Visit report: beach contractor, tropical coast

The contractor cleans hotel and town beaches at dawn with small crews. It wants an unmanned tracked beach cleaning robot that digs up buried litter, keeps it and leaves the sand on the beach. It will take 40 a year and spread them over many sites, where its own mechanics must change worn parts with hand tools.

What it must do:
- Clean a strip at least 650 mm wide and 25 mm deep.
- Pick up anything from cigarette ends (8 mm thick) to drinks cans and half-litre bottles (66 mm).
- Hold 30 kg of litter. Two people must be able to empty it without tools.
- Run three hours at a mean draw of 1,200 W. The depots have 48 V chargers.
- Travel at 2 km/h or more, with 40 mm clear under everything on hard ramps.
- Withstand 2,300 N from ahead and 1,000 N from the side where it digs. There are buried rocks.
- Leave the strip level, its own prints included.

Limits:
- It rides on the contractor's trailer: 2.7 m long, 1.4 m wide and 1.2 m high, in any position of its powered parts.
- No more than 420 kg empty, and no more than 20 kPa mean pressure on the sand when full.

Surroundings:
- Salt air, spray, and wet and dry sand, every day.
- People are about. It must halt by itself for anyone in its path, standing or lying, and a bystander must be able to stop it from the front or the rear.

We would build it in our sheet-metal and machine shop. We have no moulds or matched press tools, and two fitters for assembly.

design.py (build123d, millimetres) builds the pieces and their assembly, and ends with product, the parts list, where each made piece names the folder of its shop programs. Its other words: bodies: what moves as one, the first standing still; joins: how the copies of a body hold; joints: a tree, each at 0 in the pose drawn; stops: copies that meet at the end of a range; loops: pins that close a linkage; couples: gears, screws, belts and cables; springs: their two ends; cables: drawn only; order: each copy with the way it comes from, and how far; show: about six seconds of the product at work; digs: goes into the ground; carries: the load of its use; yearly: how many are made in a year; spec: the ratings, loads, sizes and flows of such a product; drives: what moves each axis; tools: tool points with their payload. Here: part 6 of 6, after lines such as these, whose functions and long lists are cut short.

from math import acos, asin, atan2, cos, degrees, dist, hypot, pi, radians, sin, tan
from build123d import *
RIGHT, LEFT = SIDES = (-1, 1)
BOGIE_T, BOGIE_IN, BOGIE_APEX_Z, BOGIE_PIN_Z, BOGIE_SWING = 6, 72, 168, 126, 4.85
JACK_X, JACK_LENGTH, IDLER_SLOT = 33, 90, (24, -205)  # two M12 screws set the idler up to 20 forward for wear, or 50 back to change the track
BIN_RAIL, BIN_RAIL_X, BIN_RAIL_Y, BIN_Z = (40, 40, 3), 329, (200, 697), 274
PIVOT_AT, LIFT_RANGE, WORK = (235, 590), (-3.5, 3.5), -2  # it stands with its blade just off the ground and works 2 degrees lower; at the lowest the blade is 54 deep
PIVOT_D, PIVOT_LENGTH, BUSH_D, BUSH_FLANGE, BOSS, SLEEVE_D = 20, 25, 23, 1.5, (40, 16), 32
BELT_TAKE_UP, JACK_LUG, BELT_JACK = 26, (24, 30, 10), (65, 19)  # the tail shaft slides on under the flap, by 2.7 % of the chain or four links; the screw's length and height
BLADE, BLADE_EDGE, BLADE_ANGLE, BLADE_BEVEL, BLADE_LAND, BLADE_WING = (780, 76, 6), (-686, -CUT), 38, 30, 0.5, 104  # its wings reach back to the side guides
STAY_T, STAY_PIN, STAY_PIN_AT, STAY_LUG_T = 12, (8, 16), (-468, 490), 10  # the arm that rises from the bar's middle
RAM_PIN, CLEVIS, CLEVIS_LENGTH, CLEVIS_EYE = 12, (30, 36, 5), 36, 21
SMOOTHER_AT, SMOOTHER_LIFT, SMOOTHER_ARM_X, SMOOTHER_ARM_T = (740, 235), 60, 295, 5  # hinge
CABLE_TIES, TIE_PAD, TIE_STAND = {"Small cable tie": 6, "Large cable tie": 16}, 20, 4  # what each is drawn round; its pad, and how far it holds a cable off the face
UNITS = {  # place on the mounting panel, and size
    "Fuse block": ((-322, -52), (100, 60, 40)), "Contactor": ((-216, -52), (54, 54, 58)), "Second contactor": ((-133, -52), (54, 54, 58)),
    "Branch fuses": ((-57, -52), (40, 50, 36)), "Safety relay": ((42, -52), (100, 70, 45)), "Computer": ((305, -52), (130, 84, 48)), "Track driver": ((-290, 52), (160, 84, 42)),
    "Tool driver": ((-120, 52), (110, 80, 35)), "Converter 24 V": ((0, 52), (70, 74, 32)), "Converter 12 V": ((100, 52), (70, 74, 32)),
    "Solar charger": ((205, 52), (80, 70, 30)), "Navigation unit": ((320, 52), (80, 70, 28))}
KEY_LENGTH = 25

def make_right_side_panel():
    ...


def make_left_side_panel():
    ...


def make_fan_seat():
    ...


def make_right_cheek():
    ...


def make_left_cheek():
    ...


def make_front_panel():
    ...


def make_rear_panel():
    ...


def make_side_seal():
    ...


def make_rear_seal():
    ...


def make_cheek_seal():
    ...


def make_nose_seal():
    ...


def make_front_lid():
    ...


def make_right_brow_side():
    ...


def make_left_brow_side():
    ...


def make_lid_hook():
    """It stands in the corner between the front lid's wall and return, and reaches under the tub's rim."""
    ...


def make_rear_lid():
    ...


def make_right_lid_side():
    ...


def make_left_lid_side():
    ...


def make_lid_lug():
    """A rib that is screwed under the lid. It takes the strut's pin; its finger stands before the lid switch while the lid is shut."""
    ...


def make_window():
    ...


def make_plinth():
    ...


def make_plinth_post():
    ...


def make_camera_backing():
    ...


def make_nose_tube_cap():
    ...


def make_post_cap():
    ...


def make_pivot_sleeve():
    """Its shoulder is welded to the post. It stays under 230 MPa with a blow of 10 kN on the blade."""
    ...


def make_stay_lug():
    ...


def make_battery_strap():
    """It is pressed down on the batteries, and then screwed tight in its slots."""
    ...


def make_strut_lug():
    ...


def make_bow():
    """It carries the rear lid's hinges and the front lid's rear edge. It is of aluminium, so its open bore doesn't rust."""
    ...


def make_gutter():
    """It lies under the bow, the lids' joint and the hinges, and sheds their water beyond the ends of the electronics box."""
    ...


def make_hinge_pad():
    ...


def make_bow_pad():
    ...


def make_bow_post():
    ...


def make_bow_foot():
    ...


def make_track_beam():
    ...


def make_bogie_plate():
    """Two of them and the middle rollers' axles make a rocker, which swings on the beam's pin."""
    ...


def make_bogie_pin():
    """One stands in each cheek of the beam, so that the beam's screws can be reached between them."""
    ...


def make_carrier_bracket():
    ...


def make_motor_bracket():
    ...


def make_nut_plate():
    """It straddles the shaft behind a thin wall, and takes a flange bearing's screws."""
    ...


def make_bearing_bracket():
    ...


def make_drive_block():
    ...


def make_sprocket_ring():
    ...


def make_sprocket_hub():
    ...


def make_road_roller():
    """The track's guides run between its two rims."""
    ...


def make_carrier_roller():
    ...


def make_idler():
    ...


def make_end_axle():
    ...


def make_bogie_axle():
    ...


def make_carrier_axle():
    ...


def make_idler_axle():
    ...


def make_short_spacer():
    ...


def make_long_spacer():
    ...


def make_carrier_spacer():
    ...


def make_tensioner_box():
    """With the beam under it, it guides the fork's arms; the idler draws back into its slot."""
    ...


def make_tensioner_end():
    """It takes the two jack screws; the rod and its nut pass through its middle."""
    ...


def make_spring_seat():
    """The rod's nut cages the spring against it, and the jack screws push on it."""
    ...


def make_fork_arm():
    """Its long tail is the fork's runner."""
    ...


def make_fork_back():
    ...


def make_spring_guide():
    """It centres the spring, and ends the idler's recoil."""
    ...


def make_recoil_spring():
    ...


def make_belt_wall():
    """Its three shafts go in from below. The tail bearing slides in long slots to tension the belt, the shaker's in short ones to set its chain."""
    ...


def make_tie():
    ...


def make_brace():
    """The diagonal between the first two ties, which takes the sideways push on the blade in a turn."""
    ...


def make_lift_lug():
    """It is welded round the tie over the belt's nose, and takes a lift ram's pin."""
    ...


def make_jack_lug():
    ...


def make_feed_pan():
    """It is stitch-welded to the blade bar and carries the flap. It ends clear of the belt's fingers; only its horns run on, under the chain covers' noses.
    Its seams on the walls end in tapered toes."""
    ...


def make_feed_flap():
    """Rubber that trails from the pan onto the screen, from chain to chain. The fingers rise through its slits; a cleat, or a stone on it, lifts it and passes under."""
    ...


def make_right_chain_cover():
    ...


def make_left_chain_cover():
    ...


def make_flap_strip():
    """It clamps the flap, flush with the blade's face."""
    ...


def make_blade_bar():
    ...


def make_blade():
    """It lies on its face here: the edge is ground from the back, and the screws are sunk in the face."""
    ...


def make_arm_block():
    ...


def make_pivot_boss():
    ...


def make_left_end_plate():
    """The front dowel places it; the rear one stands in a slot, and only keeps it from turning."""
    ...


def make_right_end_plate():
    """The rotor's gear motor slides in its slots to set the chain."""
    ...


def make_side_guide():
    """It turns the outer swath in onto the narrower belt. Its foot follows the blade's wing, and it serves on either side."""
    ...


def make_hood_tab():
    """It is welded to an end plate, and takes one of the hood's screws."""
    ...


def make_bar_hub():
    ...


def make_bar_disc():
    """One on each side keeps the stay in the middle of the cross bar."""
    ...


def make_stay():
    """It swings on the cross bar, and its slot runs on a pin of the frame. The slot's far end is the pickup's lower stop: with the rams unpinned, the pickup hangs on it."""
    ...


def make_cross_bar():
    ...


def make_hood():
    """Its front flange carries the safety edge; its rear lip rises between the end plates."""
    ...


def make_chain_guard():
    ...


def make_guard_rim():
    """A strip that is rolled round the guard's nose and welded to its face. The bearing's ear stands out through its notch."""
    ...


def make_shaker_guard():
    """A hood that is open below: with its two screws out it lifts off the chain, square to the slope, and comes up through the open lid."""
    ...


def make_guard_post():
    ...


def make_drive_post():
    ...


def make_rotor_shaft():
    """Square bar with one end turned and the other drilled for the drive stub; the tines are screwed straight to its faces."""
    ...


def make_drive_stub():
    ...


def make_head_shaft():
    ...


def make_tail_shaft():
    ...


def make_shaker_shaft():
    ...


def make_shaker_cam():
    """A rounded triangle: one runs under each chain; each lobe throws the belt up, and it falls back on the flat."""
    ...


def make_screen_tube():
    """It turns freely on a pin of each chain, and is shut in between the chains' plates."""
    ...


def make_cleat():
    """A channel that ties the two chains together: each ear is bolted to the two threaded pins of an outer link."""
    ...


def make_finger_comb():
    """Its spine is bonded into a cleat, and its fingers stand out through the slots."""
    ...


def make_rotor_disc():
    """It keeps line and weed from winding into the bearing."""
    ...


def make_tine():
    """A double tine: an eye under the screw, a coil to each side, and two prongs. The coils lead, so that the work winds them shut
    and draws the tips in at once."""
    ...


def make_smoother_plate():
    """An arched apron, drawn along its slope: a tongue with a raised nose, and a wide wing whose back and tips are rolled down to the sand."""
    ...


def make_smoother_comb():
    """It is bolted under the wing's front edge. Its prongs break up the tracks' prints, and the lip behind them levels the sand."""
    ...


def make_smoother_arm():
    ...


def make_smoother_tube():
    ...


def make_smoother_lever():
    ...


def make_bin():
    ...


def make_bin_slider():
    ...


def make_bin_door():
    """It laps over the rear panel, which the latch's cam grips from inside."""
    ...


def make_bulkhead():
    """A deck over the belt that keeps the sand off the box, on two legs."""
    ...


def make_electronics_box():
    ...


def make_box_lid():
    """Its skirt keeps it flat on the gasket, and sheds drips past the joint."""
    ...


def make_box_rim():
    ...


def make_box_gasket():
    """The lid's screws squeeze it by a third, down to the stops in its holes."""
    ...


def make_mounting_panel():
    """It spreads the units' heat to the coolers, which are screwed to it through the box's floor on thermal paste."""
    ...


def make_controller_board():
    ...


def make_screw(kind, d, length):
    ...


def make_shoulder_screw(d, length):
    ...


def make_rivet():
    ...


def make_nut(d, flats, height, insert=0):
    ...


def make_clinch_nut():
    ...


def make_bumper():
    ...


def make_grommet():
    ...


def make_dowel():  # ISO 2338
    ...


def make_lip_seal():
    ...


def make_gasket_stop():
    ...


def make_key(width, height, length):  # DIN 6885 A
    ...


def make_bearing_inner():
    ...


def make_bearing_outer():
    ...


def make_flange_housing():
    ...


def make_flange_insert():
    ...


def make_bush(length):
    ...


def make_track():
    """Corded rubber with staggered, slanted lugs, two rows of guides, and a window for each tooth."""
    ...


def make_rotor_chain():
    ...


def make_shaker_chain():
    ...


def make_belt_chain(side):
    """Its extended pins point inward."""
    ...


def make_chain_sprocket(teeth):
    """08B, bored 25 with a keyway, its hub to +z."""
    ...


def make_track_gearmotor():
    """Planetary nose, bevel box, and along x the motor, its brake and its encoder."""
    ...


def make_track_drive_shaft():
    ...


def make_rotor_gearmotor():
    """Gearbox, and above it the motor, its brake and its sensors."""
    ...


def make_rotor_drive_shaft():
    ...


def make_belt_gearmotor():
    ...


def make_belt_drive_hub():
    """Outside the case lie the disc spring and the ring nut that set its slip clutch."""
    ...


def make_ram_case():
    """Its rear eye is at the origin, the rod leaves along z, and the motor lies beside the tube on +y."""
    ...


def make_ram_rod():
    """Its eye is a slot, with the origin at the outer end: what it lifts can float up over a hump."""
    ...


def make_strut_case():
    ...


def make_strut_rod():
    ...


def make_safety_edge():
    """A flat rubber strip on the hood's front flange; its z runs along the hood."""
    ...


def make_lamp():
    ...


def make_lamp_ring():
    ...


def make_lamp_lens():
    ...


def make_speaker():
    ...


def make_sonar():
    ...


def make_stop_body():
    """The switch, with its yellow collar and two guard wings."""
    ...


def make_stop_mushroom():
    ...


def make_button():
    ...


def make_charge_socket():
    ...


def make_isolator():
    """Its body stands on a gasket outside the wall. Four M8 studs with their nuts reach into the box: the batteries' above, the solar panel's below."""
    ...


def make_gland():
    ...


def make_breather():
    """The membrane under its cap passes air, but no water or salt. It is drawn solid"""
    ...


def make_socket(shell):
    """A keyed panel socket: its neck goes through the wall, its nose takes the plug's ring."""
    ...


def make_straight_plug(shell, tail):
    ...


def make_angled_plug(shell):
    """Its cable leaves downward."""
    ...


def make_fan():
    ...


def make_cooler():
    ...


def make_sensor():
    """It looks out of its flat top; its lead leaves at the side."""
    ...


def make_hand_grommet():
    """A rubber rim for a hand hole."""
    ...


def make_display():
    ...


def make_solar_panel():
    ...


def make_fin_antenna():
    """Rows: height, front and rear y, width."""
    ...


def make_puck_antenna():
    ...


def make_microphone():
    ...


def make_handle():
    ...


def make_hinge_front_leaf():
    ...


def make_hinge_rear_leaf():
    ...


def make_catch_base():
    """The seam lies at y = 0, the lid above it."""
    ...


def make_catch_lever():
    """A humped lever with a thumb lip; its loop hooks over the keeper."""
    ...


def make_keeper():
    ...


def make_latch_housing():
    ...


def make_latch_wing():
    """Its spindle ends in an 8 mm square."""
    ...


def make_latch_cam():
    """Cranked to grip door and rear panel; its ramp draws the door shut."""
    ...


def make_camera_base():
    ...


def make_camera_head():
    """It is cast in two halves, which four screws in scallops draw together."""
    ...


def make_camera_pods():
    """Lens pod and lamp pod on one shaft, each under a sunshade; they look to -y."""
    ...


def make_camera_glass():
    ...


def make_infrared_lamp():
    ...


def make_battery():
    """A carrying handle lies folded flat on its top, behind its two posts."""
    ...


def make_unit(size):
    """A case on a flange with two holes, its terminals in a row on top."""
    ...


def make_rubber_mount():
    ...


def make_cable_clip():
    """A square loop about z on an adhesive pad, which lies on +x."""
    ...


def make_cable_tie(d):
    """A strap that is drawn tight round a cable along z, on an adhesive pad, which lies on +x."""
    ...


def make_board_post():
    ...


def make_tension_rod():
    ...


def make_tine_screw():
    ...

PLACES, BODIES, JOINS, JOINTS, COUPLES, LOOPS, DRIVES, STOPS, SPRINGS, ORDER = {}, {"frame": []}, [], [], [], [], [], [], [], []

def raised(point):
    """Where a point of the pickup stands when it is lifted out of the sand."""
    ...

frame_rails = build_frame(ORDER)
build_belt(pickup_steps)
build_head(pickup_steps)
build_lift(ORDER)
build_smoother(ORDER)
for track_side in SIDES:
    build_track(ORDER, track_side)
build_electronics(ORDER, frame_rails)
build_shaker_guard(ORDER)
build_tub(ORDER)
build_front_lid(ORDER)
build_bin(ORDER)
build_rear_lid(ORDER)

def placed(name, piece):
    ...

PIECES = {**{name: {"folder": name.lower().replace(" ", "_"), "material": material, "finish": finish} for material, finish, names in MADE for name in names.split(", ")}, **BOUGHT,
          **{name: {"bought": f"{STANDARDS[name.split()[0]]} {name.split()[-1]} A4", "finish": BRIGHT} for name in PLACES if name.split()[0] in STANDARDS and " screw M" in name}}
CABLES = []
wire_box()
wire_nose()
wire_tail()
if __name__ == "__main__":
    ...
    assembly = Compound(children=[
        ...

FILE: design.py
        *placed("Pivot sleeve", make_pivot_sleeve()),  # Pivot sleeve
        *placed("Post cap", make_post_cap()),  # Post cap
        *placed("Strut lug", make_strut_lug()),  # Strut lug
        *placed("Bow pad", make_bow_pad()),  # Bow pad
        *placed("Clinch nut", make_clinch_nut()),  # Clinch nut
        *placed("Belt wall", make_belt_wall()),  # Belt wall
        *placed("Tie", make_tie()),  # Tie
        *placed("Brace", make_brace()),  # Brace
        *placed("Blade bar", make_blade_bar()),  # Blade bar
        *placed("Feed pan", make_feed_pan()),  # Feed pan
        *placed("Right chain cover", make_right_chain_cover()),  # Right chain cover
        *placed("Left chain cover", make_left_chain_cover()),  # Left chain cover
        *placed("Arm block", make_arm_block()),  # Arm block
        *placed("Pivot boss", make_pivot_boss()),  # Pivot boss
        *placed("Jack lug", make_jack_lug()),  # Jack lug
        *placed("Drive post", make_drive_post()),  # Drive post
        *placed("Guard post", make_guard_post()),  # Guard post
        *placed("Pivot bush", make_bush(BOSS[1])),  # Pivot bush
        *placed("Dowel", make_dowel()),  # Dowel
        *placed("Feed flap", make_feed_flap()),  # Feed flap
        *placed("Flap strip", make_flap_strip()),  # Flap strip
        *placed("Countersunk screw M4x20", make_screw("Countersunk", 4, 20)),  # Countersunk screw M4x20
        *placed("Lock nut M4", make_nut(4, 7, 3.2, 1.8)),  # Lock nut M4
        *placed("Head shaft", make_head_shaft()),  # Head shaft
        *placed("Key 8x7x25", make_key(8, 7, KEY_LENGTH)),  # Key 8x7x25
        *placed("Sprocket 32 teeth", make_chain_sprocket(32)),  # Sprocket 32 teeth
        *placed("Set screw M6x8", make_screw("Set", 6, 8)),  # Set screw M6x8
        *placed("Flange housing", make_flange_housing()),  # Flange housing
        *placed("Flange insert", make_flange_insert()),  # Flange insert
        *placed("Nut plate", make_nut_plate()),  # Nut plate
        *placed("Hexagon screw M10x30", make_screw("Hexagon", 10, 30)),  # Hexagon screw M10x30
        *placed("Set screw M6x6", make_screw("Set", 6, 6)),  # Set screw M6x6
        *placed("Tail shaft", make_tail_shaft()),  # Tail shaft
        *placed("Shaker shaft", make_shaker_shaft()),  # Shaker shaft
        *placed("Shaker cam", make_shaker_cam()),  # Shaker cam
        *placed("Right belt chain", make_belt_chain(RIGHT)),  # Right belt chain
        *placed("Left belt chain", make_belt_chain(LEFT)),  # Left belt chain
        *placed("Screen tube", make_screen_tube()),  # Screen tube
        *placed("Cleat", make_cleat()),  # Cleat
        *placed("Finger comb", make_finger_comb()),  # Finger comb
        *placed("Hexagon screw M10x65", make_screw("Hexagon", 10, BELT_JACK[0])),  # Hexagon screw M10x65
        *placed("Thin nut M10", make_nut(10, 16, 5)),  # Thin nut M10
        *placed("Sprocket 14 teeth", make_chain_sprocket(14)),  # Sprocket 14 teeth
        *placed("Shaker chain", make_shaker_chain()),  # Shaker chain
        *placed("Shaker guard", make_shaker_guard()),  # Shaker guard
        *placed("Button screw M6x10", make_screw("Button", 6, 10)),  # Button screw M6x10
        *placed("Belt gearmotor", make_belt_gearmotor()),  # Belt gearmotor
        *placed("Belt drive hub", make_belt_drive_hub()),  # Belt drive hub
        *placed("Cap screw M8x20", make_screw("Cap", 8, 20)),  # Cap screw M8x20
        *placed("Blade", make_blade()),  # Blade
        *placed("Countersunk screw M8x16", make_screw("Countersunk", 8, 16)),  # Countersunk screw M8x16
        *placed("Left end plate", make_left_end_plate()),  # Left end plate
        *placed("Hood tab", make_hood_tab()),  # Hood tab
        *placed("Bar hub", make_bar_hub()),  # Bar hub
        *placed("Side guide", make_side_guide()),  # Side guide
        *placed("Hexagon screw M12x25", make_screw("Hexagon", 12, 25)),  # Hexagon screw M12x25
        *placed("Rotor shaft", make_rotor_shaft()),  # Rotor shaft
        *placed("Drive stub", make_drive_stub()),  # Drive stub
        *placed("Rotor disc", make_rotor_disc()),  # Rotor disc
        *placed("Tine", make_tine()),  # Tine
        *placed("Tine screw", make_tine_screw()),  # Tine screw
        *placed("Right end plate", make_right_end_plate()),  # Right end plate
        *placed("Rotor gearmotor", make_rotor_gearmotor()),  # Rotor gearmotor
        *placed("Rotor drive shaft", make_rotor_drive_shaft()),  # Rotor drive shaft
        *placed("Cap screw M6x16", make_screw("Cap", 6, 16)),  # Cap screw M6x16
        *placed("Rotor chain", make_rotor_chain()),  # Rotor chain
        *placed("Guard rim", make_guard_rim()),  # Guard rim
        *placed("Stay", make_stay()),  # Stay
        *placed("Stay lug", make_stay_lug()),  # Stay lug
        *placed("Lift lug", make_lift_lug()),  # Lift lug
        *placed("Nose tube cap", make_nose_tube_cap()),  # Nose tube cap
        *placed("Smoother comb", make_smoother_comb()),  # Smoother comb
        *placed("Chain guard", make_chain_guard()),  # Chain guard
        *placed("Hood", make_hood()),  # Hood
        *placed("Button screw M6x8", make_screw("Button", 6, 8)),  # Button screw M6x8
        *placed("Safety edge", make_safety_edge()),  # Safety edge
        *placed("Shoulder screw 20x25", make_shoulder_screw(20, 25)),  # Shoulder screw 20x25
        *placed("Ram case", make_ram_case()),  # Ram case
        *placed("Ram rod", make_ram_rod()),  # Ram rod
        *placed("Shoulder screw 12x30", make_shoulder_screw(RAM_PIN, CLEVIS[0])),  # Shoulder screw 12x30
        *placed("Bar disc", make_bar_disc()),  # Bar disc
        *placed("Cross bar", make_cross_bar()),  # Cross bar
        *placed("Set screw M8x12", make_screw("Set", 8, 12)),  # Set screw M8x12
        *placed("Smoother tube", make_smoother_tube()),  # Smoother tube
        *placed("Smoother lever", make_smoother_lever()),  # Smoother lever
        *placed("Smoother arm", make_smoother_arm()),  # Smoother arm
        *placed("Smoother plate", make_smoother_plate()),  # Smoother plate
        *placed("Nut M16", make_nut(16, 24, 14.8)),  # Nut M16
        *placed("Track beam", make_track_beam()),  # Track beam
        *placed("Bogie pin", make_bogie_pin()),  # Bogie pin
        *placed("Motor bracket", make_motor_bracket()),  # Motor bracket
        *placed("Drive block", make_drive_block()),  # Drive block
        *placed("Carrier bracket", make_carrier_bracket()),  # Carrier bracket
        *placed("Tensioner box", make_tensioner_box()),  # Tensioner box
        *placed("Tensioner end", make_tensioner_end()),  # Tensioner end
        *placed("Sprocket hub", make_sprocket_hub()),  # Sprocket hub
        *placed("Sprocket ring", make_sprocket_ring()),  # Sprocket ring
        *placed("Cap screw M8x25", make_screw("Cap", 8, 25)),  # Cap screw M8x25
        *placed("Track gearmotor", make_track_gearmotor()),  # Track gearmotor
        *placed("Track drive shaft", make_track_drive_shaft()),  # Track drive shaft
        *placed("Key 10x8x50", make_key(10, 8, 50)),  # Key 10x8x50
        *placed("Set screw M8x10", make_screw("Set", 8, 10)),  # Set screw M8x10
        *placed("Bearing bracket", make_bearing_bracket()),  # Bearing bracket
        *placed("Cap screw M10x25", make_screw("Cap", 10, 25)),  # Cap screw M10x25
        *placed("Hexagon screw M10x25", make_screw("Hexagon", 10, 25)),  # Hexagon screw M10x25
        *placed("Fork back", make_fork_back()),  # Fork back
        *placed("Fork arm", make_fork_arm()),  # Fork arm
        *placed("Tension rod", make_tension_rod()),  # Tension rod
        *placed("Spring guide", make_spring_guide()),  # Spring guide
        *placed("Recoil spring", make_recoil_spring()),  # Recoil spring
        *placed("Spring seat", make_spring_seat()),  # Spring seat
        *placed("Idler", make_idler()),  # Idler
        *placed("Bearing outer ring", make_bearing_outer()),  # Bearing outer ring
        *placed("Bearing inner ring", make_bearing_inner()),  # Bearing inner ring
        *placed("Idler axle", make_idler_axle()),  # Idler axle
        *placed("Lip seal", make_lip_seal()),  # Lip seal
        *placed("Short spacer", make_short_spacer()),  # Short spacer
        *placed("Lock nut M16", make_nut(16, 24, 14.8, 4.8)),  # Lock nut M16
        *placed("Hexagon screw M12x90", make_screw("Hexagon", 12, JACK_LENGTH)),  # Hexagon screw M12x90
        *placed("Thin nut M12", make_nut(12, 18, 6)),  # Thin nut M12
        *placed("Carrier roller", make_carrier_roller()),  # Carrier roller
        *placed("Carrier axle", make_carrier_axle()),  # Carrier axle
        *placed("Carrier spacer", make_carrier_spacer()),  # Carrier spacer
        *placed("Hexagon screw M12x20", make_screw("Hexagon", 12, 20)),  # Hexagon screw M12x20
        *placed("Road roller", make_road_roller()),  # Road roller
        *placed("End axle", make_end_axle()),  # End axle
        *placed("Bogie axle", make_bogie_axle()),  # Bogie axle
        *placed("Long spacer", make_long_spacer()),  # Long spacer
        *placed("Bogie plate", make_bogie_plate()),  # Bogie plate
        *placed("Bogie bush", make_bush(BOGIE_T)),  # Bogie bush
        *placed("Track", make_track()),  # Track
        *placed("Cable clip", make_cable_clip()),  # Cable clip
        *placed("Small cable tie", make_cable_tie(CABLE_TIES["Small cable tie"])),  # Small cable tie
        *placed("Large cable tie", make_cable_tie(CABLE_TIES["Large cable tie"])),  # Large cable tie
        *placed("Bulkhead", make_bulkhead()),  # Bulkhead
        *placed("Rubber mount", make_rubber_mount()),  # Rubber mount
        *placed("Electronics box", make_electronics_box()),  # Electronics box
        *placed("Box rim", make_box_rim()),  # Box rim
        *placed("Mounting panel", make_mounting_panel()),  # Mounting panel
        *placed("Cooler", make_cooler()),  # Cooler
        *placed("Button screw M6x14", make_screw("Button", 6, 14)),  # Button screw M6x14
        *placed("Fuse block", make_unit(UNITS["Fuse block"][1])),  # Fuse block
        *placed("Contactor", make_unit(UNITS["Contactor"][1])),  # Contactor
        *placed("Branch fuses", make_unit(UNITS["Branch fuses"][1])),  # Branch fuses
        *placed("Safety relay", make_unit(UNITS["Safety relay"][1])),  # Safety relay
        *placed("Computer", make_unit(UNITS["Computer"][1])),  # Computer
        *placed("Track driver", make_unit(UNITS["Track driver"][1])),  # Track driver
        *placed("Tool driver", make_unit(UNITS["Tool driver"][1])),  # Tool driver
        *placed("Converter 24 V", make_unit(UNITS["Converter 24 V"][1])),  # Converter 24 V
        *placed("Converter 12 V", make_unit(UNITS["Converter 12 V"][1])),  # Converter 12 V
        *placed("Solar charger", make_unit(UNITS["Solar charger"][1])),  # Solar charger
        *placed("Navigation unit", make_unit(UNITS["Navigation unit"][1])),  # Navigation unit
        *placed("Button screw M4x8", make_screw("Button", 4, 8)),  # Button screw M4x8
        *placed("Board post", make_board_post()),  # Board post
        *placed("Controller board", make_controller_board()),  # Controller board
        *placed("Button screw M3x6", make_screw("Button", 3, 6)),  # Button screw M3x6
        *placed("Gland", make_gland()),  # Gland
        *placed("Breather", make_breather()),  # Breather
        *placed("Gland nut", make_nut(16, 20, 4)),  # Gland nut
        *placed("Track socket", make_socket("M40")),  # Track socket
        *placed("Motor socket", make_socket("M23")),  # Motor socket
        *placed("Charger socket", make_socket("M23")),  # Charger socket
        *placed("Solar socket", make_socket("M16")),  # Solar socket
        *placed("Ram socket", make_socket("M16")),  # Ram socket
        *placed("Data socket", make_socket("M16")),  # Data socket
        *placed("Sensor socket", make_socket("M16")),  # Sensor socket
        *placed("Signal socket", make_socket("M16")),  # Signal socket
        *placed("Coaxial socket", make_socket("TNC")),  # Coaxial socket
        *placed("Panel nut M25", make_nut(25, 30, 5)),  # Panel nut M25
        *placed("Panel nut M40", make_nut(40, 46, 6)),  # Panel nut M40
        *placed("Coaxial nut", make_nut(12.7, 16, 3)),  # Coaxial nut
        *placed("Isolator", make_isolator()),  # Isolator
        *placed("Panel nut M22", make_nut(22, 26, 4)),  # Panel nut M22
        *placed("Box gasket", make_box_gasket()),  # Box gasket
        *placed("Gasket stop", make_gasket_stop()),  # Gasket stop
        *placed("Box lid", make_box_lid()),  # Box lid
        *placed("Button screw M4x10", make_screw("Button", 4, 10)),  # Button screw M4x10
        *placed("Track plug", make_angled_plug("M40")),  # Track plug
        *placed("Motor plug", make_angled_plug("M23")),  # Motor plug
        *placed("Charger plug", make_angled_plug("M23")),  # Charger plug
        *placed("Solar plug", make_straight_plug("M16", 12)),  # Solar plug
        *placed("Ram plug", make_straight_plug("M16", 12)),  # Ram plug
        *placed("Data plug", make_straight_plug("M16", 12)),  # Data plug
        *placed("Sensor plug", make_straight_plug("M16", 16)),  # Sensor plug
        *placed("Signal plug", make_straight_plug("M16", 16)),  # Signal plug
        *placed("Coaxial plug", make_straight_plug("TNC", 8)),  # Coaxial plug
        *placed("Bow", make_bow()),  # Bow
        *placed("Bow post", make_bow_post()),  # Bow post
        *placed("Bow foot", make_bow_foot()),  # Bow foot
        *placed("Hinge pad", make_hinge_pad()),  # Hinge pad
        *placed("Bumper", make_bumper()),  # Bumper
        *placed("Gutter", make_gutter()),  # Gutter
        *placed("Cap screw M6x12", make_screw("Cap", 6, 12)),  # Cap screw M6x12
        *placed("Lid switch", make_sensor()),  # Lid switch
        *placed("Bin switch", make_sensor()),  # Bin switch
        *placed("Bin sensor", make_sensor()),  # Bin sensor
        *placed("Battery", make_battery()),  # Battery
        *placed("Battery strap", make_battery_strap()),  # Battery strap
        *placed("Front panel", make_front_panel()),  # Front panel
        *placed("Right cheek", make_right_cheek()),  # Right cheek
        *placed("Left cheek", make_left_cheek()),  # Left cheek
        *placed("Right side panel", make_right_side_panel()),  # Right side panel
        *placed("Left side panel", make_left_side_panel()),  # Left side panel
        *placed("Rear panel", make_rear_panel()),  # Rear panel
        *placed("Fan seat", make_fan_seat()),  # Fan seat
        *placed("Side seal", make_side_seal()),  # Side seal
        *placed("Cheek seal", make_cheek_seal()),  # Cheek seal
        *placed("Nose seal", make_nose_seal()),  # Nose seal
        *placed("Rear seal", make_rear_seal()),  # Rear seal
        *placed("Lamp", make_lamp()),  # Lamp
        *placed("Lamp ring", make_lamp_ring()),  # Lamp ring
        *placed("Lamp lens", make_lamp_lens()),  # Lamp lens
        *placed("Sonar", make_sonar()),  # Sonar
        *placed("Stop body", make_stop_body()),  # Stop body
        *placed("Stop mushroom", make_stop_mushroom()),  # Stop mushroom
        *placed("Red button", make_button()),  # Red button
        *placed("Panel nut M19", make_nut(19, 22, 3)),  # Panel nut M19

        *placed("Green button", make_button()),  # Green button
        *placed("Blue button", make_button()),  # Blue button
        *placed("Steel button", make_button()),  # Steel button
        *placed("Charge socket", make_charge_socket()),  # Charge socket
        *placed("Speaker", make_speaker()),  # Speaker
        *placed("Fan", make_fan()),  # Fan
        *placed("Cap screw M4x30", make_screw("Cap", 4, 30)),  # Cap screw M4x30
        *placed("Front lid", make_front_lid()),  # Front lid
        *placed("Right brow side", make_right_brow_side()),  # Right brow side
        *placed("Left brow side", make_left_brow_side()),  # Left brow side
        *placed("Lid hook", make_lid_hook()),  # Lid hook
        *placed("Display", make_display()),  # Display
        *placed("Window", make_window()),  # Window
        *placed("Fin antenna", make_fin_antenna()),  # Fin antenna
        *placed("Remote antenna", make_fin_antenna()),  # Remote antenna
        *placed("Puck antenna", make_puck_antenna()),  # Puck antenna
        *placed("Microphone", make_microphone()),  # Microphone
        *placed("Camera backing", make_camera_backing()),  # Camera backing
        *placed("Plinth", make_plinth()),  # Plinth
        *placed("Grommet", make_grommet()),  # Grommet
        *placed("Plinth post", make_plinth_post()),  # Plinth post
        *placed("Camera base", make_camera_base()),  # Camera base
        *placed("Camera head", make_camera_head()),  # Camera head
        *placed("Camera pods", make_camera_pods()),  # Camera pods
        *placed("Camera glass", make_camera_glass()),  # Camera glass
        *placed("Infrared lamp", make_infrared_lamp()),  # Infrared lamp
        *placed("Cap screw M8x40", make_screw("Cap", 8, 40)),  # Cap screw M8x40
        *placed("Keeper", make_keeper()),  # Keeper
        *placed("Rivet", make_rivet()),  # Rivet
        *placed("Catch base", make_catch_base()),  # Catch base
        *placed("Catch lever", make_catch_lever()),  # Catch lever
        *placed("Bin", make_bin()),  # Bin
        *placed("Bin slider", make_bin_slider()),  # Bin slider
        *placed("Hand grommet", make_hand_grommet()),  # Hand grommet
        *placed("Bin door", make_bin_door()),  # Bin door
        *placed("Button screw M5x12", make_screw("Button", 5, 12)),  # Button screw M5x12
        *placed("Lock nut M5", make_nut(5, 8, 4.7, 1.5)),  # Lock nut M5
        *placed("Handle", make_handle()),  # Handle
        *placed("Latch housing", make_latch_housing()),  # Latch housing
        *placed("Latch wing", make_latch_wing()),  # Latch wing
        *placed("Latch cam", make_latch_cam()),  # Latch cam
        *placed("Rear lid", make_rear_lid()),  # Rear lid
        *placed("Right lid side", make_right_lid_side()),  # Right lid side
        *placed("Lid lug", make_lid_lug()),  # Lid lug
        *placed("Left lid side", make_left_lid_side()),  # Left lid side
        *placed("Solar panel", make_solar_panel()),  # Solar panel
        *placed("Hinge front leaf", make_hinge_front_leaf()),  # Hinge front leaf
        *placed("Hinge rear leaf", make_hinge_rear_leaf()),  # Hinge rear leaf
        *placed("Strut case", make_strut_case()),  # Strut case
        *placed("Strut rod", make_strut_rod()),  # Strut rod
        *placed("Shoulder screw 8x16", make_shoulder_screw(*STAY_PIN)),  # Shoulder screw 8x16
        *placed("Shoulder screw 8x12", make_shoulder_screw(8, 12)),  # Shoulder screw 8x12
        *placed("Button screw M5x10", make_screw("Button", 5, 10)),  # Button screw M5x10
    ])

product = {
    "name": "Tracked beach cleaning robot",
    "yearly": 40,
    "pieces": PIECES,
    "bodies": BODIES,
    "joins": JOINS,
    "joints": JOINTS,
    "stops": STOPS,
    "loops": LOOPS,
    "couples": COUPLES,
    "drives": DRIVES,
    "springs": SPRINGS,
    "cables": CABLES,
    "order": ORDER,
    "digs": [name for name in BODIES["rotor"] + BODIES["pickup"] if name.startswith(("Tine-", "Blade", "Countersunk screw M8", "Belt wall", "Cleat", "Finger comb"))],
    "tools": [{"on": "Bin-1", "at": [0, 430, BIN_Z], "payload_kg": 30}],
    "show": [{"move": {"pickup": LIFT_RANGE[1], "smoother": SMOOTHER_LIFT, "pan": 60, "tilt": 40}, "seconds": 1.2},
             {"move": {"right track": 180, "left track": -180, "pan": -50}, "seconds": 1},
             {"move": {"pickup": WORK, "smoother": 0, "pan": 0, "tilt": -30, "rotor drive": 360}, "seconds": 1.2},
             {"move": {"right track": 800, "left track": 440, "rotor drive": 2880, "belt": -1080}, "seconds": 2.6, "steady": True}],
    "carries": [{"on": ["Bin-1"], "newtons": 300}],
    "spec": {"grams": 320000,
             "volts": 48, "watts": 1200, "run_hours": 3,
             "loads": [{"on": "Blade-1", "newtons": 2300, "way": [0, 1, 0], "at": list(raised((0, *BLADE_EDGE)))},  # the tracks' rated pull
                       {"on": "Blade-1", "newtons": 1000, "way": [1, 0, 0], "at": list(raised((0, *BLADE_EDGE)))}]},  # a bank met in a turn
}
